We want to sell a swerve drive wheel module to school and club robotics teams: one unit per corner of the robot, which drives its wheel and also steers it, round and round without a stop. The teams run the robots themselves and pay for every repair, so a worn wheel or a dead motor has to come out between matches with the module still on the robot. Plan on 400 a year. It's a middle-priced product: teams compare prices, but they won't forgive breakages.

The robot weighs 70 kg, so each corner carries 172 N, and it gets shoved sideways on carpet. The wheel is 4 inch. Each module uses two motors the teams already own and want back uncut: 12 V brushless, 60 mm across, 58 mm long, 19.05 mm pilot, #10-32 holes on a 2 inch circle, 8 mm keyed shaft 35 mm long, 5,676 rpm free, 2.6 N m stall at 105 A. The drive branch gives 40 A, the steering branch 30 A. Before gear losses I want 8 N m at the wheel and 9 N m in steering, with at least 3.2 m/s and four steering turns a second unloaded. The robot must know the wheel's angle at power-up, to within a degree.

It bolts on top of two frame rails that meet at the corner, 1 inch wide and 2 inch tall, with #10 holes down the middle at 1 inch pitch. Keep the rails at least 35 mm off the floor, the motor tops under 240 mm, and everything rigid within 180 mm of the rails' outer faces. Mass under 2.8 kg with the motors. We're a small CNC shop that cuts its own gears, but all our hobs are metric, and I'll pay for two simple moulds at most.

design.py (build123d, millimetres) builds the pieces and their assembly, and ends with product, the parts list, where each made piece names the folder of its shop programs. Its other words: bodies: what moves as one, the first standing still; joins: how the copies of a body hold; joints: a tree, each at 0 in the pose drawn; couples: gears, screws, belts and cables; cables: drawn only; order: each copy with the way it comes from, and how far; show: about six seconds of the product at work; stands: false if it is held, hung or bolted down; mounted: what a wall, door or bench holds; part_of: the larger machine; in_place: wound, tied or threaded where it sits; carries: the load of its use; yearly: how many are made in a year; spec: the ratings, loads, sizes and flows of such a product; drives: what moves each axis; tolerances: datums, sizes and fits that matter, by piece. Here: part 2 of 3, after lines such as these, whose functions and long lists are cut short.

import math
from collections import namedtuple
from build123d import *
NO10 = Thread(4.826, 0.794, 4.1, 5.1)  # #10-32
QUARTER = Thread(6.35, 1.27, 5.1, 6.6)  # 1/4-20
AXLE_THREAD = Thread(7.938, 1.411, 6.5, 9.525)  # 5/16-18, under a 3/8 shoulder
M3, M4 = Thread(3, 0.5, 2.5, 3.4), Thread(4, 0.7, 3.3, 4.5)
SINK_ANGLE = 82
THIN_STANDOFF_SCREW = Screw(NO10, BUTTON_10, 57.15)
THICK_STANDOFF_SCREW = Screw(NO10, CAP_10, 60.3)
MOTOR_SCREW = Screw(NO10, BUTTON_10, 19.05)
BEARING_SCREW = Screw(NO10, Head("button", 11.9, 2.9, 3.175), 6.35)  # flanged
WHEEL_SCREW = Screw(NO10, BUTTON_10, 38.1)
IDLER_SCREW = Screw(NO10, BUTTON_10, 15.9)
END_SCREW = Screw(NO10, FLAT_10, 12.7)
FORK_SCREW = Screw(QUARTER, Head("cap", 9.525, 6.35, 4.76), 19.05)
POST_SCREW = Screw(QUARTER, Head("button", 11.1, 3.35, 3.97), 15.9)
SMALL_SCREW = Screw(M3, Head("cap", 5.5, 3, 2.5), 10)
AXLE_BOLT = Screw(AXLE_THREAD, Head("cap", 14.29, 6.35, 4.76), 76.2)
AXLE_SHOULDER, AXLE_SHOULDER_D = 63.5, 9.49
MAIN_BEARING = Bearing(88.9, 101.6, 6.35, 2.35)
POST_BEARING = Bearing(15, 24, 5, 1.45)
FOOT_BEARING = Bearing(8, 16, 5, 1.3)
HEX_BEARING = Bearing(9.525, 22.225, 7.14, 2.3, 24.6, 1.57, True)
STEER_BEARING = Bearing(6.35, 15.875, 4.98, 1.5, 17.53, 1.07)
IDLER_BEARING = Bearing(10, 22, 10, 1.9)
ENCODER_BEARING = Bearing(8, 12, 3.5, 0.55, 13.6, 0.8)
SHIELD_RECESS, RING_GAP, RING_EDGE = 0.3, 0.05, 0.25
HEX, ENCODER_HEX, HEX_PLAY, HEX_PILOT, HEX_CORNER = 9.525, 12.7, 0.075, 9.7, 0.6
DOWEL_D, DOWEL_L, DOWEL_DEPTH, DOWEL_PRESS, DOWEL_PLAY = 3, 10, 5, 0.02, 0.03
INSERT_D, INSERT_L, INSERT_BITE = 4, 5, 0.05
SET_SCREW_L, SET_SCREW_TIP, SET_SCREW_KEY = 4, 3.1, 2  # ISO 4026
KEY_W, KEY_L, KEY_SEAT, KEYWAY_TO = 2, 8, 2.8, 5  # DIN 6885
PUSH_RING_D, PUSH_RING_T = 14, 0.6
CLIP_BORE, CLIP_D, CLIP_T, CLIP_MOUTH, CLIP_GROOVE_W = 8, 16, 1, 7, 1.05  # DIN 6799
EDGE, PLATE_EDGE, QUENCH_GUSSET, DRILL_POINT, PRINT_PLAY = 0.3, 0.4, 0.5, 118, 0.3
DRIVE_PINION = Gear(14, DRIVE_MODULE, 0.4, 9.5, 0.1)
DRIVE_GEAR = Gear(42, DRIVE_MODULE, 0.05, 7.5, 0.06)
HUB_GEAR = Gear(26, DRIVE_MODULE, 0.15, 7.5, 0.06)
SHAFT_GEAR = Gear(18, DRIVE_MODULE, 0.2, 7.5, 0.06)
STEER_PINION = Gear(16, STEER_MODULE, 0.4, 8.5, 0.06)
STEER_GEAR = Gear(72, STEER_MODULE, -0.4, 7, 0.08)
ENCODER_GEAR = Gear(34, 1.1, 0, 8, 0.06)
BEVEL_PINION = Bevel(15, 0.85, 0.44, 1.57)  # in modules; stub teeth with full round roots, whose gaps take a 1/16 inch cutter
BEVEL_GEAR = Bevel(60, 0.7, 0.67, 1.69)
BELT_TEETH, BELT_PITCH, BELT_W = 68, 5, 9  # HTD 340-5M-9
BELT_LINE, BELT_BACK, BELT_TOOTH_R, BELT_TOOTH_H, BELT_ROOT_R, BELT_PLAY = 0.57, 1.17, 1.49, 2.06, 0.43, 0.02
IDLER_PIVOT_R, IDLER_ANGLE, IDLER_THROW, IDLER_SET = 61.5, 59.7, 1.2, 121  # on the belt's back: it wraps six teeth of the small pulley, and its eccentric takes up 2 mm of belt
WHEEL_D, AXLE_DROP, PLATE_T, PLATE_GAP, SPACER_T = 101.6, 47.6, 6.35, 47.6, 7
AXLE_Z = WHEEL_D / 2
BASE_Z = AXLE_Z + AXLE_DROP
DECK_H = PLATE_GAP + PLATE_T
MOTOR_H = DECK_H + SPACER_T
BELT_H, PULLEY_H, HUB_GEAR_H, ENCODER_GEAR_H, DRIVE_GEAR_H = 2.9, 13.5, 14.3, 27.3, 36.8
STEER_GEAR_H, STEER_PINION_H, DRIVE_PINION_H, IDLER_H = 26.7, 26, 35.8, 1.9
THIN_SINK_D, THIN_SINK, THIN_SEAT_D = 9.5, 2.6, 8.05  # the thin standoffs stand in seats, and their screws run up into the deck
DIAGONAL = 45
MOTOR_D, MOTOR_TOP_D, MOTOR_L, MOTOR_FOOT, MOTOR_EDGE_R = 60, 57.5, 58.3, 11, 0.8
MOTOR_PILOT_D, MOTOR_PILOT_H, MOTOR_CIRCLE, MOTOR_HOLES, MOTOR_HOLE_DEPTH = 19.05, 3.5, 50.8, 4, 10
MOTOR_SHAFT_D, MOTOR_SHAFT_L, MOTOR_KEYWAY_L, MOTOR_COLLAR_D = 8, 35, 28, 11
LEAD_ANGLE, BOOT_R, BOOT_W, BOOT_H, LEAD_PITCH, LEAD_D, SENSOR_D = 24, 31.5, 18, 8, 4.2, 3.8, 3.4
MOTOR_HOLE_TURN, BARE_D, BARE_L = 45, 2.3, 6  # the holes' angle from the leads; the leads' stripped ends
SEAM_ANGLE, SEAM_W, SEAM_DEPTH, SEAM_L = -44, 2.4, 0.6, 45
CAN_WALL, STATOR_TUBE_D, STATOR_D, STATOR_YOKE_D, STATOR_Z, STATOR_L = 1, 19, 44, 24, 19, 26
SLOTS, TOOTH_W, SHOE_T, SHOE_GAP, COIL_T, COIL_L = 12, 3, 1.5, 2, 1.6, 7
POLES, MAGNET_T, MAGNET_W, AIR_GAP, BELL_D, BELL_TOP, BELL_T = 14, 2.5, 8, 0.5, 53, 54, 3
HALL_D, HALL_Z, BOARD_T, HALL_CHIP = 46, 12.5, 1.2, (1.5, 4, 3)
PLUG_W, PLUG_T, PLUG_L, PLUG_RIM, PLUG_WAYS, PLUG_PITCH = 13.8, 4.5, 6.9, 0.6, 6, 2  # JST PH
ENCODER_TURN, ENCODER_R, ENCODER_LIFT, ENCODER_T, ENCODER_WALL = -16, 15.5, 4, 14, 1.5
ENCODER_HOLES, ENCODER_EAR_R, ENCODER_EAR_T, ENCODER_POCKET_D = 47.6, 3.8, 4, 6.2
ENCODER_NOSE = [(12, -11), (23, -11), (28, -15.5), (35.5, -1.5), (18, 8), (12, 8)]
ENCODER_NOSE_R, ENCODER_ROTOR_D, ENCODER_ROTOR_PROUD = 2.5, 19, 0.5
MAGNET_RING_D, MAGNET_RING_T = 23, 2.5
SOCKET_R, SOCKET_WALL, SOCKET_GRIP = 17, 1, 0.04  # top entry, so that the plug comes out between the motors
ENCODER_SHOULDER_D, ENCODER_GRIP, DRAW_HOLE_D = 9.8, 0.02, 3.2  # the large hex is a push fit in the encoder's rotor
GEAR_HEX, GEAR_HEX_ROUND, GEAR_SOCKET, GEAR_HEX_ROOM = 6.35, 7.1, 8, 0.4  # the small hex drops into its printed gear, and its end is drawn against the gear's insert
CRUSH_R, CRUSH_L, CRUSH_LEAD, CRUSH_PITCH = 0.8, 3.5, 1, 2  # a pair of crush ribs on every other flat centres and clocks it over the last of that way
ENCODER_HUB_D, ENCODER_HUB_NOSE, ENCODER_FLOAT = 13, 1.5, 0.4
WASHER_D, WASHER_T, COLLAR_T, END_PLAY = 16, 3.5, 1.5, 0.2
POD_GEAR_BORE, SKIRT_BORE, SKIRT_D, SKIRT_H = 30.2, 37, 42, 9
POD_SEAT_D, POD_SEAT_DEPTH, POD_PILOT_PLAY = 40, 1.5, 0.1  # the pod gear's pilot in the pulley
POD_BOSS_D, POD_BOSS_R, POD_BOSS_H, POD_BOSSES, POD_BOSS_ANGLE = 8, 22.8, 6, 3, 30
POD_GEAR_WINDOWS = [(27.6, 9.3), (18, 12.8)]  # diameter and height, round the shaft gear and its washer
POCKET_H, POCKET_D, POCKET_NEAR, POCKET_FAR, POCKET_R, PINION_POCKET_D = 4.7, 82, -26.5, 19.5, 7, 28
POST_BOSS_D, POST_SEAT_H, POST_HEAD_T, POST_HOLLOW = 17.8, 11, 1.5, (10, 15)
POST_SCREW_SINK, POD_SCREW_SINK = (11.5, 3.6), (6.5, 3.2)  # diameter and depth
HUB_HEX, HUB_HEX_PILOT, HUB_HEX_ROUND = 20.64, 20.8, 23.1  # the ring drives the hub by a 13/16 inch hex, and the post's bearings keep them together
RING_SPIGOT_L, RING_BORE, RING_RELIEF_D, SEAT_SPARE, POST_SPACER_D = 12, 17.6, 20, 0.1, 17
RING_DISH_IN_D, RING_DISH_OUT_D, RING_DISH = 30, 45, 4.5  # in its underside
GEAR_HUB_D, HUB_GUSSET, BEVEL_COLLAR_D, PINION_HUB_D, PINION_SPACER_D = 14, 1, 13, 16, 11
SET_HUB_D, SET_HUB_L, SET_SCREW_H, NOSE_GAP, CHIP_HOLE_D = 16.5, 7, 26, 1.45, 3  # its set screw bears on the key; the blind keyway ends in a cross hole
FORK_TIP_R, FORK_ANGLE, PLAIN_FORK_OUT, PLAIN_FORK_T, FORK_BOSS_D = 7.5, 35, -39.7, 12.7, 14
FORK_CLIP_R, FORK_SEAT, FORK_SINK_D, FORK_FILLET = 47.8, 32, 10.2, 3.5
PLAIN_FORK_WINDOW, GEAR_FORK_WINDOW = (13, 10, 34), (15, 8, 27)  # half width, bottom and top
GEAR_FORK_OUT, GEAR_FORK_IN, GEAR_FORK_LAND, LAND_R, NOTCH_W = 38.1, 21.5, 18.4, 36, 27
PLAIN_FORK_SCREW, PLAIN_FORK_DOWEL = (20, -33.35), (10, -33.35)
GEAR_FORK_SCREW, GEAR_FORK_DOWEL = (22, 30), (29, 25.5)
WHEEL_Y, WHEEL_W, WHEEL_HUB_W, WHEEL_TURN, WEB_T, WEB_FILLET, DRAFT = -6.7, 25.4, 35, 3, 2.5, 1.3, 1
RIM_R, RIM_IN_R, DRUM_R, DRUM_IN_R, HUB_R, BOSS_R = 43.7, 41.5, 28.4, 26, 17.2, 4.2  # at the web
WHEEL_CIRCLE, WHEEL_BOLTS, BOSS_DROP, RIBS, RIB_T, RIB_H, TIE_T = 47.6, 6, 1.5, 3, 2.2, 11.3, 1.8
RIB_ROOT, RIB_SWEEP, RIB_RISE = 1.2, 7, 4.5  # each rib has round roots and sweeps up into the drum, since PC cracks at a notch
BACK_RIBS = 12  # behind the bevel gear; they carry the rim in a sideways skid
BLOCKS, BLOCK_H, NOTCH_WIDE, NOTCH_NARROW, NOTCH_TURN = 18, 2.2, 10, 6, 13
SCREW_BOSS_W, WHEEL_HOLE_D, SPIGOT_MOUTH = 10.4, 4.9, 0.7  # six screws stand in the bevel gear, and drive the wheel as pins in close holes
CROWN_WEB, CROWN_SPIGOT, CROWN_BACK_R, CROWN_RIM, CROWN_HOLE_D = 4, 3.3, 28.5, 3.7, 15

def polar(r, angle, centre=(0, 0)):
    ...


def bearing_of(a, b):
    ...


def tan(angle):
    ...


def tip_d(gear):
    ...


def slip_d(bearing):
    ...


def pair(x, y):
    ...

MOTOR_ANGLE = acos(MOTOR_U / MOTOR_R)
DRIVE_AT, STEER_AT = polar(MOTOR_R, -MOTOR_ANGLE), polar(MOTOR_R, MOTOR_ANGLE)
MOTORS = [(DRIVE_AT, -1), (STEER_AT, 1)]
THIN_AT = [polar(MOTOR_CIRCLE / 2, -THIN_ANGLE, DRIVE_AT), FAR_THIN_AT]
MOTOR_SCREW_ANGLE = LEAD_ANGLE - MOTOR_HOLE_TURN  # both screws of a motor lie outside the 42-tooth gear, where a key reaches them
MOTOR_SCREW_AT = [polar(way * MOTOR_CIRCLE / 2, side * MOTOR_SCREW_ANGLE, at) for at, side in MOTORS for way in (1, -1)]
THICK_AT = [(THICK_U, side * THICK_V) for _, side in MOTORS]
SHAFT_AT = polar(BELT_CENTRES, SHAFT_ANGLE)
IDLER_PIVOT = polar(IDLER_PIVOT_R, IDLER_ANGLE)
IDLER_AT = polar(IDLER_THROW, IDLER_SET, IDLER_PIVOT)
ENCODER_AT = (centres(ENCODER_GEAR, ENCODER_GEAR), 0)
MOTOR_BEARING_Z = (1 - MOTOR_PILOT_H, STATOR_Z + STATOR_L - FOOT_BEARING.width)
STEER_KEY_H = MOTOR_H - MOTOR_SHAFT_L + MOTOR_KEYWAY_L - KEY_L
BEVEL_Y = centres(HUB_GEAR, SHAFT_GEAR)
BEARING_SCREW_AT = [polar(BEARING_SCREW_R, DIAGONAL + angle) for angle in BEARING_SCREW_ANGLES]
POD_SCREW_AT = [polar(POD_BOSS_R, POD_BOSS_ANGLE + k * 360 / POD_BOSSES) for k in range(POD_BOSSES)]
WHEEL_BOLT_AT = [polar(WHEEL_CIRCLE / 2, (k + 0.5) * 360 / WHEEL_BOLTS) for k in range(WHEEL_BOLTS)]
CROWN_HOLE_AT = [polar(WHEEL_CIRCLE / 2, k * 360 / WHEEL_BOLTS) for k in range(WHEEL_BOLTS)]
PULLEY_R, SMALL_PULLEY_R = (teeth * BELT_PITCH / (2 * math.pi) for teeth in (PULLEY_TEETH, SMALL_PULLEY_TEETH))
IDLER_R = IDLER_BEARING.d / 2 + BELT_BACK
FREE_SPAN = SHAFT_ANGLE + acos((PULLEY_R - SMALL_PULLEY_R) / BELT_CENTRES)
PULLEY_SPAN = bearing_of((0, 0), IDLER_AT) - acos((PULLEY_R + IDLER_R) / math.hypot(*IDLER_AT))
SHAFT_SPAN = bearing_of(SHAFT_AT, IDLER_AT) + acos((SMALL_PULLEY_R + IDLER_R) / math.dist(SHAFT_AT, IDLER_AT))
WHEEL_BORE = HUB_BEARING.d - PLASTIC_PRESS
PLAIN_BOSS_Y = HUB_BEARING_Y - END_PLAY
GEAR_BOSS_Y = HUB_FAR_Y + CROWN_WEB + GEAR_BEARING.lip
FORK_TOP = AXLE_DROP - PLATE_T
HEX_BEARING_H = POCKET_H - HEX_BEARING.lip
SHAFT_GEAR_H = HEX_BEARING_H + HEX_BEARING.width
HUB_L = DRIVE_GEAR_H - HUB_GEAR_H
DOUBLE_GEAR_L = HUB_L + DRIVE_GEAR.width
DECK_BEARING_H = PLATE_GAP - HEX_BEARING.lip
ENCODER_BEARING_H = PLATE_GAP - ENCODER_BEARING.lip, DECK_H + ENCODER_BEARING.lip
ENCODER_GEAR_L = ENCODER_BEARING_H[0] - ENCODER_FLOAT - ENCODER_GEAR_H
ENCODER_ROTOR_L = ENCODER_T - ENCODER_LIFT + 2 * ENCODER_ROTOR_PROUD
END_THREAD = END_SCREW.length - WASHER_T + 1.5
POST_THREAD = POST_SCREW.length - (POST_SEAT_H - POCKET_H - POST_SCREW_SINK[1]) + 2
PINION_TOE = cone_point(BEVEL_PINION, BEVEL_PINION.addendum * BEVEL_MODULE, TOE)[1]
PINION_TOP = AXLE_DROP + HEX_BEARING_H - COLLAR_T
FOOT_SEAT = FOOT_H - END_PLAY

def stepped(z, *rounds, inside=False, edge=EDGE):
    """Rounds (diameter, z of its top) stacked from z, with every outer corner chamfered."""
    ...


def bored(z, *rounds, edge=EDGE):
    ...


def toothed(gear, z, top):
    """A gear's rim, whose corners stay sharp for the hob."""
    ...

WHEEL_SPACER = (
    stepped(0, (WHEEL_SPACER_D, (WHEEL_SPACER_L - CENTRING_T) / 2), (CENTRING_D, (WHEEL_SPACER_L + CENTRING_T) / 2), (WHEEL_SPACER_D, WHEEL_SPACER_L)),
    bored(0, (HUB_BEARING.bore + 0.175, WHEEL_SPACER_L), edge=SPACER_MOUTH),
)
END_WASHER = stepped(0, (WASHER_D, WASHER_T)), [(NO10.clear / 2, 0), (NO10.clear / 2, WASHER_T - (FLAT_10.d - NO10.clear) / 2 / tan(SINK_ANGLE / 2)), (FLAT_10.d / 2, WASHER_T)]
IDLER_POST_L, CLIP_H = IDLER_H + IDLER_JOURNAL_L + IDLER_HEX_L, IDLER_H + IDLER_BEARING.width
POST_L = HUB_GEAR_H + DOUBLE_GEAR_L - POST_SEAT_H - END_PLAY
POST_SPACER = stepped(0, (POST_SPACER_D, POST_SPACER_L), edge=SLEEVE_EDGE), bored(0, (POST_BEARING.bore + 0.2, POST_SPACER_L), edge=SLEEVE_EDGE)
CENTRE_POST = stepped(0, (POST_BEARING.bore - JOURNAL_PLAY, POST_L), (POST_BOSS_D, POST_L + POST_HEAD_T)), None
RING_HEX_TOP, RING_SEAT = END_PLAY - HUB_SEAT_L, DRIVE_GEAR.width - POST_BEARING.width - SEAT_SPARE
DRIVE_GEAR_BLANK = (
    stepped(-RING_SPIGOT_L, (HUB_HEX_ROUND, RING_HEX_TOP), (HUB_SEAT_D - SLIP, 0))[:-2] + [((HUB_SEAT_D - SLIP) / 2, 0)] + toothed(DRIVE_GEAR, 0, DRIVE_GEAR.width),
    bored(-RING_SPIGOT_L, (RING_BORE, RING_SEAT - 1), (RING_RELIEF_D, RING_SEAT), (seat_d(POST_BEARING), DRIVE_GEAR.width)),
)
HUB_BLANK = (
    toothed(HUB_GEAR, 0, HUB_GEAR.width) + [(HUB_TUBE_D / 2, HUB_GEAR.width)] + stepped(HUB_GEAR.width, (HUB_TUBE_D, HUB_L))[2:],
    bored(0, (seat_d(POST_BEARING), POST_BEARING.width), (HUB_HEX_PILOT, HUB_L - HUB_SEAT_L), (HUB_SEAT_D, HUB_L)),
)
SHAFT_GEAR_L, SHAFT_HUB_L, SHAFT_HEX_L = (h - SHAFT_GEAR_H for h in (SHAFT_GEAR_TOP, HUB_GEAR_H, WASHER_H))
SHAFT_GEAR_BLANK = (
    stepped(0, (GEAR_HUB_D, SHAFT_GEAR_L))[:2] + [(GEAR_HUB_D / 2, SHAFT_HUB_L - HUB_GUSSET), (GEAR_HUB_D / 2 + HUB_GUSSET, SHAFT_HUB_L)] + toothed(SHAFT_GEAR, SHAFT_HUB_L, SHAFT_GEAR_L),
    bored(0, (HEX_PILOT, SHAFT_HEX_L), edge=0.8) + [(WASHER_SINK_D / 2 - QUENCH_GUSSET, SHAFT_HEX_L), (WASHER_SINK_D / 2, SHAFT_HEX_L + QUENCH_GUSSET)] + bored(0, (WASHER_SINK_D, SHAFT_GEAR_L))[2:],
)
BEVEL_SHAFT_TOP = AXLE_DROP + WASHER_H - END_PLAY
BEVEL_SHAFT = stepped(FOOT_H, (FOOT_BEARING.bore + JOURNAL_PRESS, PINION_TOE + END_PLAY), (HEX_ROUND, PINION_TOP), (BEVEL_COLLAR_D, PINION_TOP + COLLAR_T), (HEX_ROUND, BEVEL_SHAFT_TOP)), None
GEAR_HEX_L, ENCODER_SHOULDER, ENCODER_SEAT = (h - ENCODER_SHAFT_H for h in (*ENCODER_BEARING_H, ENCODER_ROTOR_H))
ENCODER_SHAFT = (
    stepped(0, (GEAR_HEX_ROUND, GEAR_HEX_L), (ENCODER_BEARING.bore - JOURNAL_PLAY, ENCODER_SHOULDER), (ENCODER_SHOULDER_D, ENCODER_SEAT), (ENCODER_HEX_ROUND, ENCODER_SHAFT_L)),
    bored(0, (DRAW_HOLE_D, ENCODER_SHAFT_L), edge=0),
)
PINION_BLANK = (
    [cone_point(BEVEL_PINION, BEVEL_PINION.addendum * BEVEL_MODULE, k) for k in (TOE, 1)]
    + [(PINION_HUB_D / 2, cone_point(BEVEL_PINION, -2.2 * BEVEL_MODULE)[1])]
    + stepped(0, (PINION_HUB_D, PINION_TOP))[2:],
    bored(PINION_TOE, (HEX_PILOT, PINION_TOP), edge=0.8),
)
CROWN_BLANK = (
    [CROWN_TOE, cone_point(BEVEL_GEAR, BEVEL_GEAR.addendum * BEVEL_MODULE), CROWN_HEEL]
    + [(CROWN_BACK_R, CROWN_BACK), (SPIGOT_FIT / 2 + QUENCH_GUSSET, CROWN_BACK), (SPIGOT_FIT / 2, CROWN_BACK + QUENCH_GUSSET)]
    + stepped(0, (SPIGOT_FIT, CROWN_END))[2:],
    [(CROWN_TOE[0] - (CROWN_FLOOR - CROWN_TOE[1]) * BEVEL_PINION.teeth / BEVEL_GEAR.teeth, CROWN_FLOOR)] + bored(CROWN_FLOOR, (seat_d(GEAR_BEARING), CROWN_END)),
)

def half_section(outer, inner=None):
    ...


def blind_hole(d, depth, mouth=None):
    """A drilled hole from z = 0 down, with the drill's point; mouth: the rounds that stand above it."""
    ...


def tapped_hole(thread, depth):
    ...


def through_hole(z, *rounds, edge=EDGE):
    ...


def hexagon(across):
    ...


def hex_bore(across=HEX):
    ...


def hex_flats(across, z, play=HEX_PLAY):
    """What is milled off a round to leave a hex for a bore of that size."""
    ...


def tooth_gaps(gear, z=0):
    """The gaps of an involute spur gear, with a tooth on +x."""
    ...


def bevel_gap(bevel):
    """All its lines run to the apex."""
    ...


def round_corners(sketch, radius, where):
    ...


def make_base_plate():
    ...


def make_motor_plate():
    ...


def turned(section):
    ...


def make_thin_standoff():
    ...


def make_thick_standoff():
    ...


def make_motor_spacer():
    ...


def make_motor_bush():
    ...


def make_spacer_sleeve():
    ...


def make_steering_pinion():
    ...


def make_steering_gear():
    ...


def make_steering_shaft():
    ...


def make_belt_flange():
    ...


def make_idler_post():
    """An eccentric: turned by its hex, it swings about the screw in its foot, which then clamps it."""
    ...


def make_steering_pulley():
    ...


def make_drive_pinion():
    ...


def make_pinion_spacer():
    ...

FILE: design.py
def make_double_gear_ring():
    with BuildPart() as gear:
        revolve(half_section(*DRIVE_GEAR_BLANK), Axis.Z)
        extrude(hex_flats(HUB_HEX, RING_HEX_TOP), RING_SPIGOT_L, dir=(0, 0, -1), mode=Mode.SUBTRACT)
        with BuildSketch():
            Circle(RING_DISH_OUT_D / 2)
            Circle(RING_DISH_IN_D / 2, mode=Mode.SUBTRACT)
        extrude(amount=RING_DISH, mode=Mode.SUBTRACT)
        extrude(tooth_gaps(DRIVE_GEAR), DRIVE_GEAR.width, dir=(0, 0, 1), mode=Mode.SUBTRACT)
    return gear.part


def make_double_gear_hub():
    with BuildPart() as hub:
        revolve(half_section(*HUB_BLANK), Axis.Z)
        extrude(hex_bore(HUB_HEX), HUB_L, mode=Mode.SUBTRACT)
        extrude(tooth_gaps(HUB_GEAR), HUB_GEAR.width, dir=(0, 0, 1), mode=Mode.SUBTRACT)
    return hub.part


def make_centre_post():
    with BuildPart() as post:
        revolve(half_section(*CENTRE_POST), Axis.Z)
        add(tapped_hole(QUARTER, POST_THREAD), rotation=(180, 0, 0), mode=Mode.SUBTRACT)
        with Locations((0, 0, POST_L + POST_HEAD_T)):
            add(blind_hole(*POST_HOLLOW), mode=Mode.SUBTRACT)
    return post.part


def make_post_spacer():
    return turned(POST_SPACER)


def make_shaft_gear():
    with BuildPart() as gear:
        revolve(half_section(*SHAFT_GEAR_BLANK), Axis.Z)
        extrude(hex_bore(), SHAFT_GEAR_L, mode=Mode.SUBTRACT)
        extrude(tooth_gaps(SHAFT_GEAR, SHAFT_GEAR_L), SHAFT_GEAR.width, dir=(0, 0, -1), mode=Mode.SUBTRACT)
    return gear.part


def make_end_washer():
    return turned(END_WASHER)


def make_bevel_shaft():
    """z = 0 is the apex of the bevel pair, on the axle."""
    with BuildPart() as shaft:
        revolve(half_section(*BEVEL_SHAFT), Axis.Z)
        extrude(hex_flats(HEX, PINION_TOP), PINION_TOP - PINION_TOE, dir=(0, 0, -1), mode=Mode.SUBTRACT)
        extrude(hex_flats(HEX, BEVEL_SHAFT_TOP), BEVEL_SHAFT_TOP - PINION_TOP - COLLAR_T, dir=(0, 0, -1), mode=Mode.SUBTRACT)
        with Locations((0, 0, BEVEL_SHAFT_TOP)):
            add(tapped_hole(NO10, END_THREAD), mode=Mode.SUBTRACT)
    return shaft.part


def make_bevel_pinion():
    gap = bevel_gap(BEVEL_PINION)
    with BuildPart() as pinion:
        revolve(half_section(*PINION_BLANK), Axis.Z)
        extrude(hex_bore(), PINION_TOP, mode=Mode.SUBTRACT)
        with PolarLocations(0, BEVEL_PINION.teeth):
            add(gap, mode=Mode.SUBTRACT)
    return pinion.part


def make_bevel_gear():
    gap = bevel_gap(BEVEL_GEAR)
    with BuildPart() as gear:
        revolve(half_section(*CROWN_BLANK), Axis.Z)
        with Locations(*WHEEL_BOLT_AT):
            Hole(NO10.d / 2)
        with Locations(*CROWN_HOLE_AT):
            Hole(CROWN_HOLE_D / 2)
        with PolarLocations(0, BEVEL_GEAR.teeth):
            add(gap, mode=Mode.SUBTRACT)
    return gear.part


# ---- Encoder train
def make_pod_gear():
    """Stands on the pulley, round the double gear's hub, and carries the pod's angle up to the encoder."""
    gear_z = ENCODER_GEAR_H - PULLEY_H
    top, root = gear_z + ENCODER_GEAR.width, tip_d(ENCODER_GEAR) / 2 - 2.25 * ENCODER_GEAR.module
    with BuildPart() as gear:
        pilot, foot = (POD_SEAT_D - POD_PILOT_PLAY) / 2, END_PLAY - POD_SEAT_DEPTH
        skirt = [(pilot - EDGE, foot), (pilot, foot + EDGE), (pilot, 0), (SKIRT_D / 2, 0), (SKIRT_D / 2, SKIRT_H + 1), (root - 0.1, gear_z)]
        revolve(half_section(skirt + toothed(ENCODER_GEAR, gear_z, top), [(SKIRT_BORE / 2, foot), (SKIRT_BORE / 2, SKIRT_H), (POD_GEAR_BORE / 2, gear_z - 1), (POD_GEAR_BORE / 2, top)]), Axis.Z)
        extrude(tooth_gaps(ENCODER_GEAR, gear_z), ENCODER_GEAR.width, dir=(0, 0, 1), mode=Mode.SUBTRACT)
        with BuildPart(mode=Mode.PRIVATE) as bosses:
            with Locations(*POD_SCREW_AT):
                Cylinder(POD_BOSS_D / 2, gear_z, align=(Align.CENTER, Align.CENTER, Align.MIN))
            reach = POD_BOSS_R + POD_BOSS_D / 2
            revolve(half_section([(reach + POD_BOSS_H, 0), (SKIRT_D / 2 - 1, POD_BOSS_H + reach - SKIRT_D / 2 + 1)], [(SKIRT_BORE / 2 + 0.2, 0), (SKIRT_BORE / 2 + 0.2, SKIRT_H)]), Axis.Z, mode=Mode.INTERSECT)
        add(bosses.part)
        with Locations(*POD_SCREW_AT):
            Cylinder((INSERT_D - INSERT_BITE) / 2, INSERT_L + 1, align=(Align.CENTER, Align.CENTER, Align.MIN), mode=Mode.SUBTRACT)
        for d, height in POD_GEAR_WINDOWS:
            with Locations((0, BEVEL_Y)):
                Cylinder(d / 2, 2 * height, mode=Mode.SUBTRACT)
    return gear.part


def make_encoder_gear():
    floor, socket = ENCODER_GEAR_L - GEAR_SOCKET, GEAR_HEX + GEAR_HEX_ROOM
    mouth = socket / math.sqrt(3) + EDGE
    crush_rib = turned(([(CRUSH_R, 0), (CRUSH_R, CRUSH_L), (CRUSH_R - GEAR_HEX_ROOM, CRUSH_L + CRUSH_LEAD)], None))
    with BuildPart() as gear:
        hub = [(ENCODER_HUB_D / 2, ENCODER_GEAR.width)] + stepped(0, (ENCODER_HUB_D, ENCODER_GEAR_L), edge=ENCODER_HUB_NOSE)[2:]
        revolve(half_section(toothed(ENCODER_GEAR, 0, ENCODER_GEAR.width) + hub, [(0, 0), (0, ENCODER_GEAR_L - mouth), (mouth, ENCODER_GEAR_L)]), Axis.Z)
        extrude(Pos(0, 0, floor) * hexagon(socket), GEAR_SOCKET, mode=Mode.SUBTRACT)
        with Locations((0, 0, floor)):
            with PolarLocations(GEAR_HEX / 2 + CRUSH_R, 3, 30), GridLocations(1, CRUSH_PITCH, 1, 2):
                add(crush_rib)
            Hole((INSERT_D - INSERT_BITE) / 2, INSERT_L + 1)
        extrude(tooth_gaps(ENCODER_GEAR), ENCODER_GEAR.width, dir=(0, 0, 1), mode=Mode.SUBTRACT)
    return gear.part


def make_encoder_shaft():
    with BuildPart() as shaft:
        revolve(half_section(*ENCODER_SHAFT), Axis.Z)
        extrude(hex_flats(GEAR_HEX, 0, play=0), GEAR_HEX_L, dir=(0, 0, 1), mode=Mode.SUBTRACT)
        extrude(hex_flats(ENCODER_HEX, ENCODER_SEAT, play=-ENCODER_GRIP), ENCODER_ROTOR_L, dir=(0, 0, 1), mode=Mode.SUBTRACT)
    return shaft.part


# ---- Forks: the origin is where the axle meets the steering axis
def fork_outline(notch=0):
    """A vee from the axle up to the pulley, in x and z."""
    side = polar(FORK_TIP_R, -FORK_ANGLE)
    corner = (side[0] + (FORK_TOP - side[1]) * tan(FORK_ANGLE), FORK_TOP)
    with BuildSketch(mode=Mode.PRIVATE) as outline:
        with BuildLine():
            Polyline(side, corner, (-corner[0], corner[1]), (-side[0], side[1]))
            ThreePointArc((-side[0], side[1]), (0, -FORK_TIP_R), side)
        make_face()
        round_corners(outline, 1, lambda v: v.Y > FORK_SEAT)
        if notch:
            with Locations((0, FORK_TOP)):
                RectangleRounded(notch, 2 * (FORK_TOP - LAND_R), FORK_FILLET, mode=Mode.SUBTRACT)
    return outline.sketch


def fork_window(half, low, high):
    with BuildSketch(mode=Mode.PRIVATE) as window:
        Polygon((0, low), (half, high), (-half, high), align=None)
        fillet(window.vertices(), FORK_FILLET)
    return window.sketch


def across(y):
    return Plane((0, y, 0), (1, 0, 0), (0, -1, 0))


def fork_fixings(screw, dowel):
    """Clips the fork to the main bearing's inner ring, and cuts its screw and dowel holes."""
    Cylinder(FORK_CLIP_R, 4 * FORK_TOP, mode=Mode.INTERSECT)
    with Locations(*pair(*screw)):
        add(through_hole(-FORK_TIP_R, (FORK_SINK_D, FORK_SEAT), (QUARTER.clear, FORK_TOP), edge=0), mode=Mode.SUBTRACT)
    with Locations(*[(x, y, FORK_TOP) for x, y in pair(*dowel)]):
        add(blind_hole(DOWEL_D + DOWEL_PLAY, DOWEL_L - DOWEL_DEPTH + 0.5), mode=Mode.SUBTRACT)


def make_plain_fork():
    inner = PLAIN_FORK_OUT + PLAIN_FORK_T
    with BuildPart() as fork:
        extrude(across(PLAIN_FORK_OUT) * (fork_outline() - fork_window(*PLAIN_FORK_WINDOW)), PLAIN_FORK_T, dir=(0, 1, 0))
        with BuildSketch(across(inner)):
            Circle(FORK_BOSS_D / 2)
        extrude(amount=inner - PLAIN_BOSS_Y)
        with Locations(across(PLAIN_BOSS_Y)):
            add(through_hole(0, (AXLE_THREAD.clear, PLAIN_BOSS_Y - PLAIN_FORK_OUT)), mode=Mode.SUBTRACT)
        fork_fixings(PLAIN_FORK_SCREW, PLAIN_FORK_DOWEL)
    return fork.part


def make_gear_fork():
    shoulder = GEAR_FORK_OUT - PLAIN_FORK_OUT - AXLE_SHOULDER
    with BuildPart() as fork:
        extrude(across(GEAR_FORK_OUT) * (fork_outline(NOTCH_W) - fork_window(*GEAR_FORK_WINDOW)), GEAR_FORK_OUT - GEAR_FORK_LAND, dir=(0, -1, 0))
        with BuildSketch(across(GEAR_FORK_IN)):
            Circle(2 * FORK_TOP)
            Circle(LAND_R, mode=Mode.SUBTRACT)
        extrude(amount=GEAR_FORK_IN - GEAR_FORK_LAND, mode=Mode.SUBTRACT)
        with BuildSketch(across(GEAR_FORK_LAND)):
            Circle(FORK_BOSS_D / 2)
        extrude(amount=GEAR_FORK_LAND - GEAR_BOSS_Y)
        with Locations(across(GEAR_FORK_OUT)):
            seat = [(AXLE_THREAD.d / 2, 0), (AXLE_THREAD.d / 2, shoulder), (AXLE_THREAD.clear / 2, shoulder)] + bored(0, (AXLE_THREAD.clear, GEAR_FORK_OUT - GEAR_BOSS_Y))[2:]
            add(turned((seat, None)), mode=Mode.SUBTRACT)
        with Locations((0, BEVEL_Y)):
            seat = [(BEVEL_COLLAR_D / 2, FOOT_SEAT - 1), (BEVEL_COLLAR_D / 2, FOOT_SEAT), (slip_d(FOOT_BEARING) / 2, FOOT_SEAT)] + bored(FOOT_SEAT, (slip_d(FOOT_BEARING), LAND_R))[2:]
            add(turned((seat, None)), mode=Mode.SUBTRACT)
        fork_fixings(GEAR_FORK_SCREW, GEAR_FORK_DOWEL)
    return fork.part


# ---- Wheel: z = 0 is its middle, and +z points away from the bevel gear
def drafted(radius, half, way=1):
    """A wall that is parted at the web: (radius, z) from one end to the other."""
    end = radius - way * half * tan(DRAFT)
    return [(end, -half), (radius, 0), (end, half)]


def wheel_rib():
    """On +x, from inside the drum's wall to inside the rim's."""
    inner, outer = DRUM_R - 1, RIM_IN_R + 1
    with BuildPart(mode=Mode.PRIVATE) as rib:
        with BuildSketch(Plane.XZ):
            with BuildLine():
                sides = Polyline((inner, RIB_H + RIB_RISE), (inner, 0), (outer, 0), (outer, RIB_H), (DRUM_R + RIB_SWEEP, RIB_H))
                TangentArc(sides @ 1, sides @ 0, tangent=(-1, 0))
            make_face()
        extrude(amount=RIB_T, both=True)
        with BuildSketch():
            Rectangle(2 * WHEEL_D, RIB_T)
        extrude(amount=WHEEL_HUB_W, taper=DRAFT, mode=Mode.INTERSECT)
    return rib.part


def wheel_body():
    """The core as it is moulded, without its bore, its bolt holes and the stock on the bevel gear's seat."""
    hub, rib = WHEEL_HUB_W / 2, wheel_rib()
    with BuildPart() as core:
        with BuildSketch(Plane.XZ) as section:
            Rectangle(RIM_IN_R + 1, WEB_T, align=(Align.MIN, Align.CENTER))
            for inner, outer, half in ((RIM_IN_R, RIM_R, WHEEL_W / 2), (DRUM_IN_R, DRUM_R, hub)):
                Polygon(*drafted(outer, half), *reversed(drafted(inner, half, -1)), align=None)
            Polygon(*drafted(HUB_R, hub), (0, hub), (0, -hub), align=None)
            with Locations((HUB_R, hub - BOSS_DROP)):
                Rectangle(DRUM_R, 2 * BOSS_DROP, align=Align.MIN, mode=Mode.SUBTRACT)
            round_corners(section, WEB_FILLET, lambda v: v.X > 1 and abs(abs(v.Y) - WEB_T / 2) < 0.01)
        revolve(axis=Axis.Z)
        for count, flip in ((RIBS, 0), (BACK_RIBS, 180)):
            with PolarLocations(0, count):
                add(rib, rotation=(flip, 0, 0))
            fillet(core.edges(Select.NEW), RIB_ROOT)
        for way in (1, -1):
            with BuildSketch() as ties:
                with PolarLocations((HUB_R + WHEEL_CIRCLE / 2 - BOSS_R) / 2, WHEEL_BOLTS, 180 / WHEEL_BOLTS):
                    Rectangle(WHEEL_CIRCLE / 2 - BOSS_R - HUB_R + 2, TIE_T)
            extrude(ties.sketch, RIB_H, dir=(0, 0, way), taper=DRAFT)
        with BuildSketch() as bosses:
            with PolarLocations(WHEEL_CIRCLE / 2, WHEEL_BOLTS, 180 / WHEEL_BOLTS):
                SlotOverall(SCREW_BOSS_W, 2 * BOSS_R, rotation=90)
        for way, height in ((1, hub - BOSS_DROP), (-1, hub)):
            extrude(bosses.sketch, height, dir=(0, 0, way), taper=DRAFT)
    return core.part


def make_wheel_core():
    hub = WHEEL_HUB_W / 2
    with BuildPart() as core:
        add(wheel_body())
        revolve(half_section(bored(-hub, (WHEEL_BORE, hub), edge=SPIGOT_MOUTH)[:2] + bored(-hub, (WHEEL_BORE, hub))[2:]), Axis.Z, mode=Mode.SUBTRACT)
        with Locations(*WHEEL_BOLT_AT):
            Hole(WHEEL_HOLE_D / 2)
    return core.part


def make_tread():
    half, radius = WHEEL_W / 2, WHEEL_D / 2
    with BuildPart(mode=Mode.PRIVATE) as notch:
        with BuildSketch(Plane.YZ):
            Polygon((-NOTCH_NARROW / 2, 0), (NOTCH_NARROW / 2, 0), (NOTCH_WIDE / 2, half), (-NOTCH_WIDE / 2, half), align=None)
        extrude(amount=radius + 1)
        Cylinder(radius - BLOCK_H, 2 * WHEEL_W, mode=Mode.SUBTRACT)
    with BuildPart() as tread:
        revolve(half_section([(radius, -half), (radius, half)], drafted(RIM_R, half)), Axis.Z)
        for row in (0, 1):
            with PolarLocations(0, BLOCKS, NOTCH_TURN + row * 180 / BLOCKS):
                add(notch.part, rotation=(row * 180, 0, 0), mode=Mode.SUBTRACT)
    return tread.part


def make_wheel_spacer():
    return turned(WHEEL_SPACER)


# ---- Bought parts
UPRIGHT = (Align.CENTER, Align.CENTER, Align.MIN)


def make_screw(screw):
    """The origin is the face that bears on the work; of a countersunk screw, its top."""
    r, (style, d, height, key) = screw.thread.d / 2, screw.head
    shank = [(r - screw.thread.pitch / 2, -screw.length), (r, screw.thread.pitch / 2 - screw.length)]
    if screw is AXLE_BOLT:
        shank += [(r, -AXLE_SHOULDER), (AXLE_SHOULDER_D / 2, -AXLE_SHOULDER), (AXLE_SHOULDER_D / 2, 0)]
    else:
        shank += [(r, -(d / 2 - r) / tan(SINK_ANGLE / 2) if style == "flat" else 0)]
    top = 0 if style == "flat" else height
    with BuildPart() as part:
        with BuildSketch(Plane.XZ):
            with BuildLine():
                if style == "button":
                    Polyline((0.7 * key, top), (0, top), (0, -screw.length), *shank, (d / 2, 0), (d / 2, 0.15 * height))
                    RadiusArc((d / 2, 0.15 * height), (0.7 * key, top), -0.6 * d)
                else:
                    crown = [(d / 2, top - 0.1 * height), (d / 2 - 0.1 * height, top)] if style == "cap" else []
                    Polyline((0, -screw.length), *shank, (d / 2, 0), *crown, (0, top), close=True)
            make_face()
        revolve(axis=Axis.Z)
        extrude(Pos(0, 0, top) * hexagon(key), -0.6 * height, mode=Mode.SUBTRACT)
    return part.part


def make_set_screw():
    """The origin is the middle of its top face."""
    with BuildPart() as screw:
        revolve(half_section([(SET_SCREW_TIP / 2, -SET_SCREW_L), (M4.d / 2, (M4.d - SET_SCREW_TIP) / 2 - SET_SCREW_L), (M4.d / 2, 0)]), Axis.Z)
        extrude(hexagon(SET_SCREW_KEY), -0.4 * SET_SCREW_L, mode=Mode.SUBTRACT)
    return screw.part

def make_inner_ring(bearing):
    outer = stepped(0, (bearing.bore + 2 * bearing.land, bearing.width), edge=0)
    with BuildPart() as ring:
        revolve(half_section(outer, bored(0, (bearing.bore, bearing.width), edge=RING_EDGE)), Axis.Z)
        if bearing.hexagon:
            extrude(hexagon(bearing.bore), bearing.width, mode=Mode.SUBTRACT)
    return ring.part


def make_outer_ring(bearing):
    """With its shields; a flange stands on z = 0."""
    w, shield, land = bearing.width, bearing.bore / 2 + bearing.land + RING_GAP, bearing.d / 2 - min(bearing.land, 0.3 * (bearing.d - bearing.bore) / 2 + 0.1)
    rounds = [(bearing.flange, bearing.lip)] * bool(bearing.flange) + [(bearing.d, w)]
    inner = [(land, 0), (land, SHIELD_RECESS), (shield, SHIELD_RECESS), (shield, w - SHIELD_RECESS), (land, w - SHIELD_RECESS), (land, w)]
    return turned((stepped(0, *rounds, edge=RING_EDGE), inner))


def make_ring(bore, d, thickness, edge=0):
    return turned((stepped(0, (d, thickness), edge=edge), bored(0, (bore, thickness), edge=edge) if bore else None))


def make_clip():
    """An E-clip whose mouth opens toward +x."""
    with BuildPart() as clip:
        with BuildSketch():
            Circle(CLIP_D / 2)
            Circle(CLIP_BORE / 2, mode=Mode.SUBTRACT)
            Rectangle(CLIP_D, CLIP_MOUTH, align=(Align.MIN, Align.CENTER), mode=Mode.SUBTRACT)
        extrude(amount=CLIP_T)
    return clip.part


def make_key():
    with BuildPart() as key:
        Box(KEY_W, KEY_W, KEY_L, align=(Align.MIN, Align.CENTER, Align.MIN))
    return key.part


def belt_line(offset):
    """The belt's run on the deck's axes, so far outside its pitch line: round the pulley, behind the idler and round the small pulley."""
    wraps = (((0, 0), PULLEY_R + offset, FREE_SPAN, PULLEY_SPAN + 360), (IDLER_AT, offset - IDLER_R, PULLEY_SPAN, SHAFT_SPAN), (SHAFT_AT, SMALL_PULLEY_R + offset, SHAFT_SPAN, FREE_SPAN))
    with BuildLine(mode=Mode.PRIVATE) as line:
        arcs = [ThreePointArc(*[polar(r, angle, at) for angle in (on, (on + off) / 2, off)]) for at, r, on, off in wraps]
        for before, after in zip(arcs, arcs[1:] + arcs[:1]):
            Line(before @ 1, after @ 0)
    return line.wire()


def make_belt():
    pitch, land = belt_line(0), BELT_LINE - BELT_PLAY
    start = pitch.param_at_point((*polar(PULLEY_R, FREE_SPAN), 0))
    inward = math.copysign(90, (pitch @ start).cross(pitch % start).Z)
    with BuildSketch(mode=Mode.PRIVATE) as tooth:
        Rectangle(2 * land, 2 * (BELT_TOOTH_R + BELT_ROOT_R) + BELT_PLAY)
        with Locations((BELT_LINE + BELT_TOOTH_H - BELT_TOOTH_R, 0)):
            Circle(BELT_TOOTH_R)
        round_corners(tooth, BELT_ROOT_R, lambda v: abs(v.X - land) < 0.001 and abs(v.Y) < BELT_TOOTH_R)
    with BuildPart() as belt:
        with BuildSketch():
            add(Face(belt_line(BELT_BACK), [belt_line(-land)]))
            places = [(start + k / BELT_TEETH) % 1 for k in range(BELT_TEETH)]
            with Locations(*[Pos(pitch @ at) * Rot(0, 0, bearing_of((0, 0), tuple(pitch % at)) + inward) for at in places]):
                add(tooth.sketch)
        extrude(amount=BELT_W)
    return belt.part


def make_motor_case():
    """z = 0 is the mounting face; the leads leave along +x."""
    r, top, seat = MOTOR_D / 2, MOTOR_TOP_D / 2, FOOT_BEARING.d / 2
    tube_top = STATOR_Z + STATOR_L
    with BuildPart() as case:
        revolve(half_section([(MOTOR_PILOT_D / 2, -MOTOR_PILOT_H), (MOTOR_PILOT_D / 2, 0), (r, 0), (r, MOTOR_FOOT), (top, MOTOR_L)]), Axis.Z)
        fillet(case.edges().sort_by(Axis.Z)[-1], MOTOR_EDGE_R)
        room = bored(-MOTOR_PILOT_H, (2 * seat, MOTOR_BEARING_Z[0] + FOOT_BEARING.width), (2 * seat - 2, MOTOR_BEARING_Z[1]), (2 * seat, tube_top), edge=0)
        room += [(STATOR_TUBE_D / 2, tube_top), (STATOR_TUBE_D / 2, MOTOR_FOOT), (r - CAN_WALL, MOTOR_FOOT), (top - CAN_WALL, MOTOR_L - 2 * CAN_WALL)]
        revolve(half_section(room), Axis.Z, mode=Mode.SUBTRACT)
        with Locations((MOTOR_CIRCLE / 2, 0, 0.5)):
            Box(BOOT_R - MOTOR_CIRCLE / 2, BOOT_W, BOOT_H, align=(Align.MIN, Align.CENTER, Align.MIN))
        fillet(case.faces().sort_by(Axis.X)[-1].edges(), 1)
        with PolarLocations(MOTOR_CIRCLE / 2, MOTOR_HOLES, MOTOR_HOLE_TURN):
            Cylinder(NO10.d / 2, MOTOR_HOLE_DEPTH, align=UPRIGHT, mode=Mode.SUBTRACT)
        seam_r = r - (r - top) * (SEAM_L - MOTOR_FOOT) / (MOTOR_L - MOTOR_FOOT)
        seam = half_section([(r + 1, 1), (r + 1, SEAM_L)], [(r - SEAM_DEPTH, 1), (r - SEAM_DEPTH, MOTOR_FOOT), (seam_r - SEAM_DEPTH, SEAM_L)])
        extrude(Rot(0, 0, SEAM_ANGLE) * seam, SEAM_W / 2, both=True, mode=Mode.SUBTRACT)
    return case.part


def make_motor_stator():
    with BuildPart() as stator:
        with BuildSketch():
            Circle(STATOR_D / 2)
            Circle(STATOR_D / 2 - SHOE_T, mode=Mode.SUBTRACT)
            with PolarLocations(STATOR_D / 2, SLOTS, 180 / SLOTS):
                Rectangle(4 * SHOE_T, SHOE_GAP, mode=Mode.SUBTRACT)
            with PolarLocations(0, SLOTS):
                Rectangle(STATOR_D / 2 - SHOE_T / 2, TOOTH_W, align=(Align.MIN, Align.CENTER))
            Circle(STATOR_YOKE_D / 2)
            Circle(STATOR_TUBE_D / 2, mode=Mode.SUBTRACT)
        extrude(amount=STATOR_L)
    return stator.part


def make_motor_winding():
    """Twelve coils and the ring that links them."""
    start = STATOR_YOKE_D / 2 + 0.5
    with BuildPart() as winding:
        with BuildSketch(*[Plane(polar(start, a) + (STATOR_L / 2,), (0, 0, 1), polar(1, a) + (0,)) for a in range(0, 360, 360 // SLOTS)]):
            RectangleRounded(STATOR_L + 2 * COIL_T, TOOTH_W + 2 * COIL_T, COIL_T)
            Rectangle(STATOR_L, TOOTH_W, mode=Mode.SUBTRACT)
        extrude(amount=COIL_L)
        revolve(half_section(stepped(-2 * COIL_T, (2 * start + COIL_L, -COIL_T / 2), edge=0), bored(-2 * COIL_T, (2 * start + 2, -COIL_T / 2), edge=0)), Axis.Z)
    return winding.part


def make_hall_board():
    with BuildPart() as board:
        Cylinder(HALL_D / 2, BOARD_T, align=UPRIGHT)
        Hole(STATOR_TUBE_D / 2)
        with Locations((0, 0, BOARD_T)), PolarLocations(STATOR_D / 2 - 1, 3, 180 / SLOTS):
            Box(*HALL_CHIP, align=UPRIGHT)
    return board.part


def make_motor_rotor():
    magnet_r = STATOR_D / 2 + AIR_GAP
    with BuildPart() as rotor:
        shaft = stepped(-MOTOR_SHAFT_L, (MOTOR_SHAFT_D, -MOTOR_PILOT_H), edge=0.5)[:2] + [(MOTOR_SHAFT_D / 2, -MOTOR_PILOT_H), (MOTOR_COLLAR_D / 2, -MOTOR_PILOT_H), (MOTOR_COLLAR_D / 2, 1 - MOTOR_PILOT_H), (MOTOR_SHAFT_D / 2, 1 - MOTOR_PILOT_H)]
        bell = [(MOTOR_SHAFT_D / 2, STATOR_Z + STATOR_L), (MOTOR_COLLAR_D / 2, STATOR_Z + STATOR_L), (MOTOR_COLLAR_D / 2, BELL_TOP - BELL_T), (magnet_r + MAGNET_T - 0.4, BELL_TOP - BELL_T), (magnet_r + MAGNET_T - 0.4, STATOR_Z - 2), (BELL_D / 2, STATOR_Z - 2), (BELL_D / 2, BELL_TOP)]
        revolve(half_section(shaft + bell), Axis.Z)
        with Locations((0, 0, STATOR_Z)), PolarLocations(magnet_r, POLES):
            Box(MAGNET_T, MAGNET_W, STATOR_L, align=(Align.MIN, Align.CENTER, Align.MIN))
        with Locations((KEY_SEAT, 0, -MOTOR_SHAFT_L)):
            Box(KEY_W, KEY_W, MOTOR_KEYWAY_L, align=(Align.MIN, Align.CENTER, Align.MIN), mode=Mode.SUBTRACT)
    return rotor.part


def make_plug():
    """The cable enters at z = 0."""
    with BuildPart() as plug:
        Box(PLUG_W, PLUG_T, PLUG_L, align=UPRIGHT)
        Box(PLUG_W + 2 * PLUG_RIM, PLUG_T, 2 * PLUG_RIM, align=UPRIGHT)
        with Locations((0, PLUG_T / 2, 0)), GridLocations(PLUG_W / 2, 1, 2, 1):
            Box(PLUG_RIM, PLUG_RIM, PLUG_L, align=UPRIGHT)
        with Locations((0, 0, PLUG_L)), GridLocations(PLUG_PITCH, 1, PLUG_WAYS, 1):
            Box(1, 1, PLUG_L, mode=Mode.SUBTRACT)
    return plug.part


SOCKET = Location(Plane((-SOCKET_R, 0, ENCODER_T + 2 * PLUG_RIM), (0, 1, 0), (0, 0, -1)))


def make_encoder_case():
    """z = 0 is the face that it is screwed to; its ears lie on x."""
    ears = [(side * ENCODER_HOLES / 2, 0) for side in (-1, 1)]
    with BuildSketch(mode=Mode.PRIVATE) as nose:
        Polygon(*ENCODER_NOSE, align=None)
        fillet(nose.vertices(), ENCODER_NOSE_R)
    with BuildPart() as case:
        with BuildSketch(Plane.XY.offset(ENCODER_LIFT)):
            Circle(ENCODER_R)
            add(nose.sketch)
            Polygon((0, -ENCODER_R / 2), (ENCODER_HOLES / 2, -ENCODER_R / 2), (ENCODER_HOLES / 2, 0), polar(ENCODER_R, 65), align=None)
            Rectangle(SOCKET_R + PLUG_T / 2 + SOCKET_WALL, PLUG_W + 2 * SOCKET_WALL, align=(Align.MAX, Align.CENTER))
        extrude(amount=ENCODER_T - ENCODER_LIFT)
        extrude(nose.sketch, ENCODER_LIFT, dir=(0, 0, 1))
        with BuildSketch():
            with Locations((ears[0][0] + ENCODER_EAR_R, 0)):
                SlotCenterToCenter(2 * ENCODER_EAR_R, 2 * ENCODER_EAR_R)
        extrude(amount=ENCODER_EAR_T)
        with Locations(*[(x, y, ENCODER_EAR_T) for x, y in ears]):
            Hole(M3.clear / 2)
            Cylinder(ENCODER_POCKET_D / 2, ENCODER_T, align=UPRIGHT, mode=Mode.SUBTRACT)
        Hole(ENCODER_ROTOR_D / 2 + RING_GAP)
        with Locations((0, 0, ENCODER_LIFT + ENCODER_WALL)):
            Cylinder(ENCODER_R - ENCODER_WALL, BOARD_T + MAGNET_RING_T + 2 * RING_GAP, align=UPRIGHT, mode=Mode.SUBTRACT)
        with Locations(SOCKET):
            Box(PLUG_W - SOCKET_GRIP, PLUG_T, PLUG_L, align=UPRIGHT, mode=Mode.SUBTRACT)
            with Locations((0, PLUG_T / 2, 0)), GridLocations(PLUG_W / 2, 1, 2, 1):
                Box(PLUG_RIM, PLUG_RIM, PLUG_L, align=UPRIGHT, mode=Mode.SUBTRACT)
    return case.part


def make_encoder_rotor():
    with BuildPart() as rotor:
        Cylinder(ENCODER_ROTOR_D / 2, ENCODER_ROTOR_L, align=UPRIGHT)
        with Locations((0, 0, ENCODER_ROTOR_PROUD + ENCODER_WALL + BOARD_T + RING_GAP)):
            Cylinder(MAGNET_RING_D / 2, MAGNET_RING_T, align=UPRIGHT)
        extrude(hexagon(ENCODER_HEX), ENCODER_ROTOR_L, mode=Mode.SUBTRACT)
    return rotor.part


# ---- Places
BASE = Pos(0, 0, BASE_Z)
DECK = BASE * Rot(0, 0, DIAGONAL)
AXLE = Pos(0, 0, AXLE_Z)
FLIP = Rot(180, 0, 0)


def on_pod(at, h, turn=0):
    return BASE * Pos(*at, h) * Rot(0, 0, turn)


def on_deck(at, h, turn=0):
    return DECK * Pos(*at, h) * Rot(0, 0, turn)


def on_axle(y, turn=0):
    """+z points along -y."""
    return AXLE * Pos(0, y, 0) * Rot(90, 0, 0) * Rot(0, 0, turn)


def meshed(gear, other, turn, line):
    """The turn of a gear that lies along `line` from another, which is turned by `turn`."""
    return line + 180 + 180 / gear.teeth - (turn - line) * other.teeth / gear.teeth


CENTRE, BEVEL_AT = (0, 0), (0, BEVEL_Y)
BEVEL_TURN = -90 + 180 / BEVEL_PINION.teeth - WHEEL_TURN * BEVEL_GEAR.teeth / BEVEL_PINION.teeth
DOUBLE_TURN = meshed(HUB_GEAR, SHAFT_GEAR, BEVEL_TURN, -90)
DRIVE_TURN = meshed(DRIVE_PINION, DRIVE_GEAR, DOUBLE_TURN - DIAGONAL, -MOTOR_ANGLE)
SHAFT_TURN = FREE_SPAN + math.degrees(math.dist(polar(PULLEY_R, FREE_SPAN), polar(SMALL_PULLEY_R, FREE_SPAN, SHAFT_AT)) / SMALL_PULLEY_R)
STEER_TURN = meshed(STEER_PINION, STEER_GEAR, SHAFT_TURN, bearing_of(SHAFT_AT, STEER_AT))
ENCODER_GEAR_TURN = meshed(ENCODER_GEAR, ENCODER_GEAR, -DIAGONAL, 0)
MOTOR_PLACES = [on_deck(at, MOTOR_H, side * LEAD_ANGLE) for at, side in MOTORS]
ENCODER = on_deck(ENCODER_AT, DECK_H, ENCODER_TURN)

# ---- Leads, as (u, v, height) after they leave the motor: sensor cable, red, black, white
LEADS = [
    [
        [(39, -59, 73), (38, -62, 93), (19, -62, 128), (1, -60, 158), (-1, -60, 183), (11, -60, 195), (29, -60, 202)],
        [(38, -54, 76), (37, -54, 96), (32, -54, 130), (31, -54, 168), (29, -54, 190)],
        [(42, -50, 75), (40, -51, 95), (34, -51, 130), (33, -51, 168), (31, -51, 188)],
        [(44, -46, 73), (43, -48, 93), (36, -47, 128), (36, -48, 166), (34, -48, 186)],
    ],
    [
        [(41, 47, 71), (53, 49, 88), (51, 50, 110), (38, 51, 138), (34, 52, 166), (42, 53, 190), (56, 54, 204)],
        [(40, 51, 72), (44, 52, 90), (34, 52, 122), (29, 52, 160), (30, 52, 195)],
        [(39, 55, 72), (43, 56, 90), (34, 56, 122), (29, 56, 160), (28, 56, 197)],
        [(38, 59, 72), (42, 60, 90), (34, 60, 122), (29, 60, 160), (27, 60, 199)],
    ],
]
ENCODER_LEAD = [(11, 1, 82), (-10, 0, 85), (-22, 0, 98)]
PLUG_WAYS_OUT = [((1, -0.3, 0), (0.3, 1, 0.1)), ((0.7, 0.7, 0.1), (0.7, -0.7, 0)), ((0, 0, 1), (0, 1, 0))]  # each free plug's length and width


def plug_place(end, way, width):
    way = Vector(way).normalized()
    return DECK * Location(Plane(end, Vector(width) - way * Vector(width).dot(way), way))


PLUG_PLACES = [plug_place(lead[-1], *ways) for lead, ways in zip((LEADS[0][0], LEADS[1][0], ENCODER_LEAD), PLUG_WAYS_OUT)]

if __name__ == "__main__":
    thin, thick, spacer, bush, sleeve, key = make_thin_standoff(), make_thick_standoff(), make_motor_spacer(), make_motor_bush(), make_spacer_sleeve(), make_key()
    case, stator, winding, hall, rotor = make_motor_case(), make_motor_stator(), make_motor_winding(), make_hall_board(), make_motor_rotor()
    motor_bearing = make_ring(MOTOR_SHAFT_D + 2 * RING_GAP, FOOT_BEARING.d - 2 * RING_GAP, FOOT_BEARING.width)
    post_inner, post_outer = make_inner_ring(POST_BEARING), make_outer_ring(POST_BEARING)
    hex_inner, hex_outer = make_inner_ring(HEX_BEARING), make_outer_ring(HEX_BEARING)
    dowel, insert, plug = make_ring(0, DOWEL_D, DOWEL_L, EDGE), turned((stepped(-INSERT_L, (INSERT_D, 0), edge=0), bored(-INSERT_L, (M3.d, 0), edge=0))), make_plug()
    thin_screw, thick_screw, motor_screw, bearing_screw = map(make_screw, (THIN_STANDOFF_SCREW, THICK_STANDOFF_SCREW, MOTOR_SCREW, BEARING_SCREW))
    wheel_screw, end_screw, fork_screw, small_screw = map(make_screw, (WHEEL_SCREW, END_SCREW, FORK_SCREW, SMALL_SCREW))
    post_levels = (HUB_GEAR_H, HUB_GEAR_H + DOUBLE_GEAR_L - POST_BEARING.width)
    encoder_inner, encoder_outer = make_inner_ring(ENCODER_BEARING), make_outer_ring(ENCODER_BEARING)
    encoder_seats = (on_deck(ENCODER_AT, ENCODER_BEARING_H[0]), on_deck(ENCODER_AT, ENCODER_BEARING_H[1]) * FLIP)
    assembly = Compound(children=[
        BASE * make_base_plate(),  # Base plate-1
        on_deck(CENTRE, PLATE_GAP) * make_motor_plate(),  # Motor plate-1
        *[on_deck(at, 0) * thin for at in THIN_AT],  # Thin standoff
        *[on_deck(at, 0) * thick for at in THICK_AT],  # Thick standoff
        *[on_deck(at, THIN_SINK - PLATE_T) * FLIP * thin_screw for at in THIN_AT],  # Thin standoff screw
        *[on_deck(at, DECK_H) * thick_screw for at in THICK_AT],  # Thick standoff screw
        *[on_deck(at, DECK_H, side * MOTOR_SCREW_ANGLE) * spacer for at, side in MOTORS],  # Motor spacer
        *[on_deck(at, DECK_H) * bush for at, _ in MOTORS],  # Motor bush
        *[on_deck(at, DECK_H) * sleeve for at in MOTOR_SCREW_AT],  # Spacer sleeve
        *[on_deck(at, PLATE_GAP) * FLIP * motor_screw for at in MOTOR_SCREW_AT],  # Motor screw
        *[place * case for place in MOTOR_PLACES],  # Motor case
        *[place * Pos(0, 0, STATOR_Z) * stator for place in MOTOR_PLACES],  # Motor stator
        *[place * Pos(0, 0, STATOR_Z) * winding for place in MOTOR_PLACES],  # Motor winding
        *[place * Pos(0, 0, HALL_Z) * hall for place in MOTOR_PLACES],  # Motor Hall board
        *[place * Pos(0, 0, z) * motor_bearing for place in MOTOR_PLACES for z in MOTOR_BEARING_Z],  # Motor bearing
        on_deck(DRIVE_AT, MOTOR_H, DRIVE_TURN) * rotor,  # Motor rotor-1
        on_deck(STEER_AT, MOTOR_H, STEER_TURN) * rotor,  # Motor rotor-2
        *[place * plug for place in (*PLUG_PLACES, ENCODER * SOCKET)],  # Sensor plug
        on_pod(CENTRE, -PLATE_T) * make_outer_ring(MAIN_BEARING),  # Main bearing outer ring-1
        on_pod(CENTRE, -PLATE_T) * make_inner_ring(MAIN_BEARING),  # Main bearing inner ring-1
        *[on_pod(at, -PLATE_T) * FLIP * bearing_screw for at in BEARING_SCREW_AT],  # Bearing screw
        BASE * make_steering_pulley(),  # Steering pulley-1
        on_deck(CENTRE, BELT_H) * make_belt(),  # Belt-1
        on_deck(IDLER_AT, 0, IDLER_SET) * make_idler_post(),  # Idler post-1
        on_deck(IDLER_AT, IDLER_H) * make_outer_ring(IDLER_BEARING),  # Idler bearing outer ring-1
        on_deck(IDLER_AT, IDLER_H) * make_inner_ring(IDLER_BEARING),  # Idler bearing inner ring-1
        on_deck(IDLER_AT, CLIP_H, -DIAGONAL) * make_clip(),  # Idler clip-1
        on_deck(IDLER_PIVOT, -PLATE_T) * FLIP * make_screw(IDLER_SCREW),  # Idler screw-1
        on_deck(SHAFT_AT, 0, SHAFT_TURN) * make_steering_shaft(),  # Steering shaft-1
        on_deck(SHAFT_AT, STEER_BEARING.lip) * make_belt_flange(),  # Belt flange-1
        on_deck(SHAFT_AT, STEER_BEARING.lip) * FLIP * make_outer_ring(STEER_BEARING),  # Steering bearing outer ring-1
        on_deck(SHAFT_AT, STEER_BEARING.lip) * FLIP * make_inner_ring(STEER_BEARING),  # Steering bearing inner ring-1
        on_deck(SHAFT_AT, STEER_GEAR_H, SHAFT_TURN) * make_steering_gear(),  # Steering gear-1
        on_deck(STEER_AT, STEER_PINION_H, STEER_TURN) * make_steering_pinion(),  # Steering pinion-1
        on_deck(STEER_AT, STEER_PINION_H + SET_SCREW_H, STEER_TURN) * Pos(KEY_SEAT + KEY_W + SET_SCREW_L, 0, 0) * Rot(0, 90, 0) * make_set_screw(),  # Set screw-1
        on_deck(SHAFT_AT, DECK_BEARING_H) * hex_outer,  # Hex bearing outer ring-1
        on_deck(SHAFT_AT, DECK_BEARING_H, SHAFT_TURN) * hex_inner,  # Hex bearing inner ring-1
        on_deck(DRIVE_AT, DRIVE_PINION_H, DRIVE_TURN) * make_drive_pinion(),  # Drive pinion-1
        on_deck(DRIVE_AT, DRIVE_PINION_H, DRIVE_TURN) * Pos(KEY_SEAT, 0, (DRIVE_PINION.width - KEY_L) / 2) * key,  # Key-1
        on_deck(STEER_AT, STEER_KEY_H, STEER_TURN) * Pos(KEY_SEAT, 0, 0) * key,  # Key-2
        on_deck(DRIVE_AT, DRIVE_PINION_H + DRIVE_PINION.width) * make_pinion_spacer(),  # Pinion spacer-1
        on_deck(DRIVE_AT, DRIVE_PINION_H - PUSH_RING_T) * make_ring(MOTOR_SHAFT_D, PUSH_RING_D, PUSH_RING_T),  # Retaining ring-1
        on_pod(CENTRE, HUB_GEAR_H, DOUBLE_TURN) * make_double_gear_hub(),  # Double gear hub-1
        on_pod(CENTRE, DRIVE_GEAR_H, DOUBLE_TURN) * make_double_gear_ring(),  # Double gear ring-1
        *[on_pod(CENTRE, h) * post_outer for h in post_levels],  # Post bearing outer ring
        *[on_pod(CENTRE, h) * post_inner for h in post_levels],  # Post bearing inner ring
        on_pod(CENTRE, HUB_GEAR_H + POST_BEARING.width) * make_post_spacer(),  # Post spacer-1
        on_pod(CENTRE, POST_SEAT_H + END_PLAY) * make_centre_post(),  # Centre post-1
        on_pod(CENTRE, POCKET_H + POST_SCREW_SINK[1]) * FLIP * make_screw(POST_SCREW),  # Post screw-1
        on_pod(CENTRE, PULLEY_H) * make_pod_gear(),  # Pod gear-1
        *[on_pod(at, PULLEY_H) * FLIP * insert for at in POD_SCREW_AT],  # Insert
        *[on_pod(at, POCKET_H + POD_SCREW_SINK[1]) * FLIP * small_screw for at in POD_SCREW_AT],  # Pod gear screw
        on_pod(BEVEL_AT, HEX_BEARING_H) * hex_outer,  # Hex bearing outer ring-2
        on_pod(BEVEL_AT, HEX_BEARING_H, BEVEL_TURN) * hex_inner,  # Hex bearing inner ring-2
        on_pod(BEVEL_AT, -AXLE_DROP, BEVEL_TURN) * make_bevel_shaft(),  # Bevel shaft-1
        on_pod(BEVEL_AT, SHAFT_GEAR_H, BEVEL_TURN) * make_shaft_gear(),  # Shaft gear-1
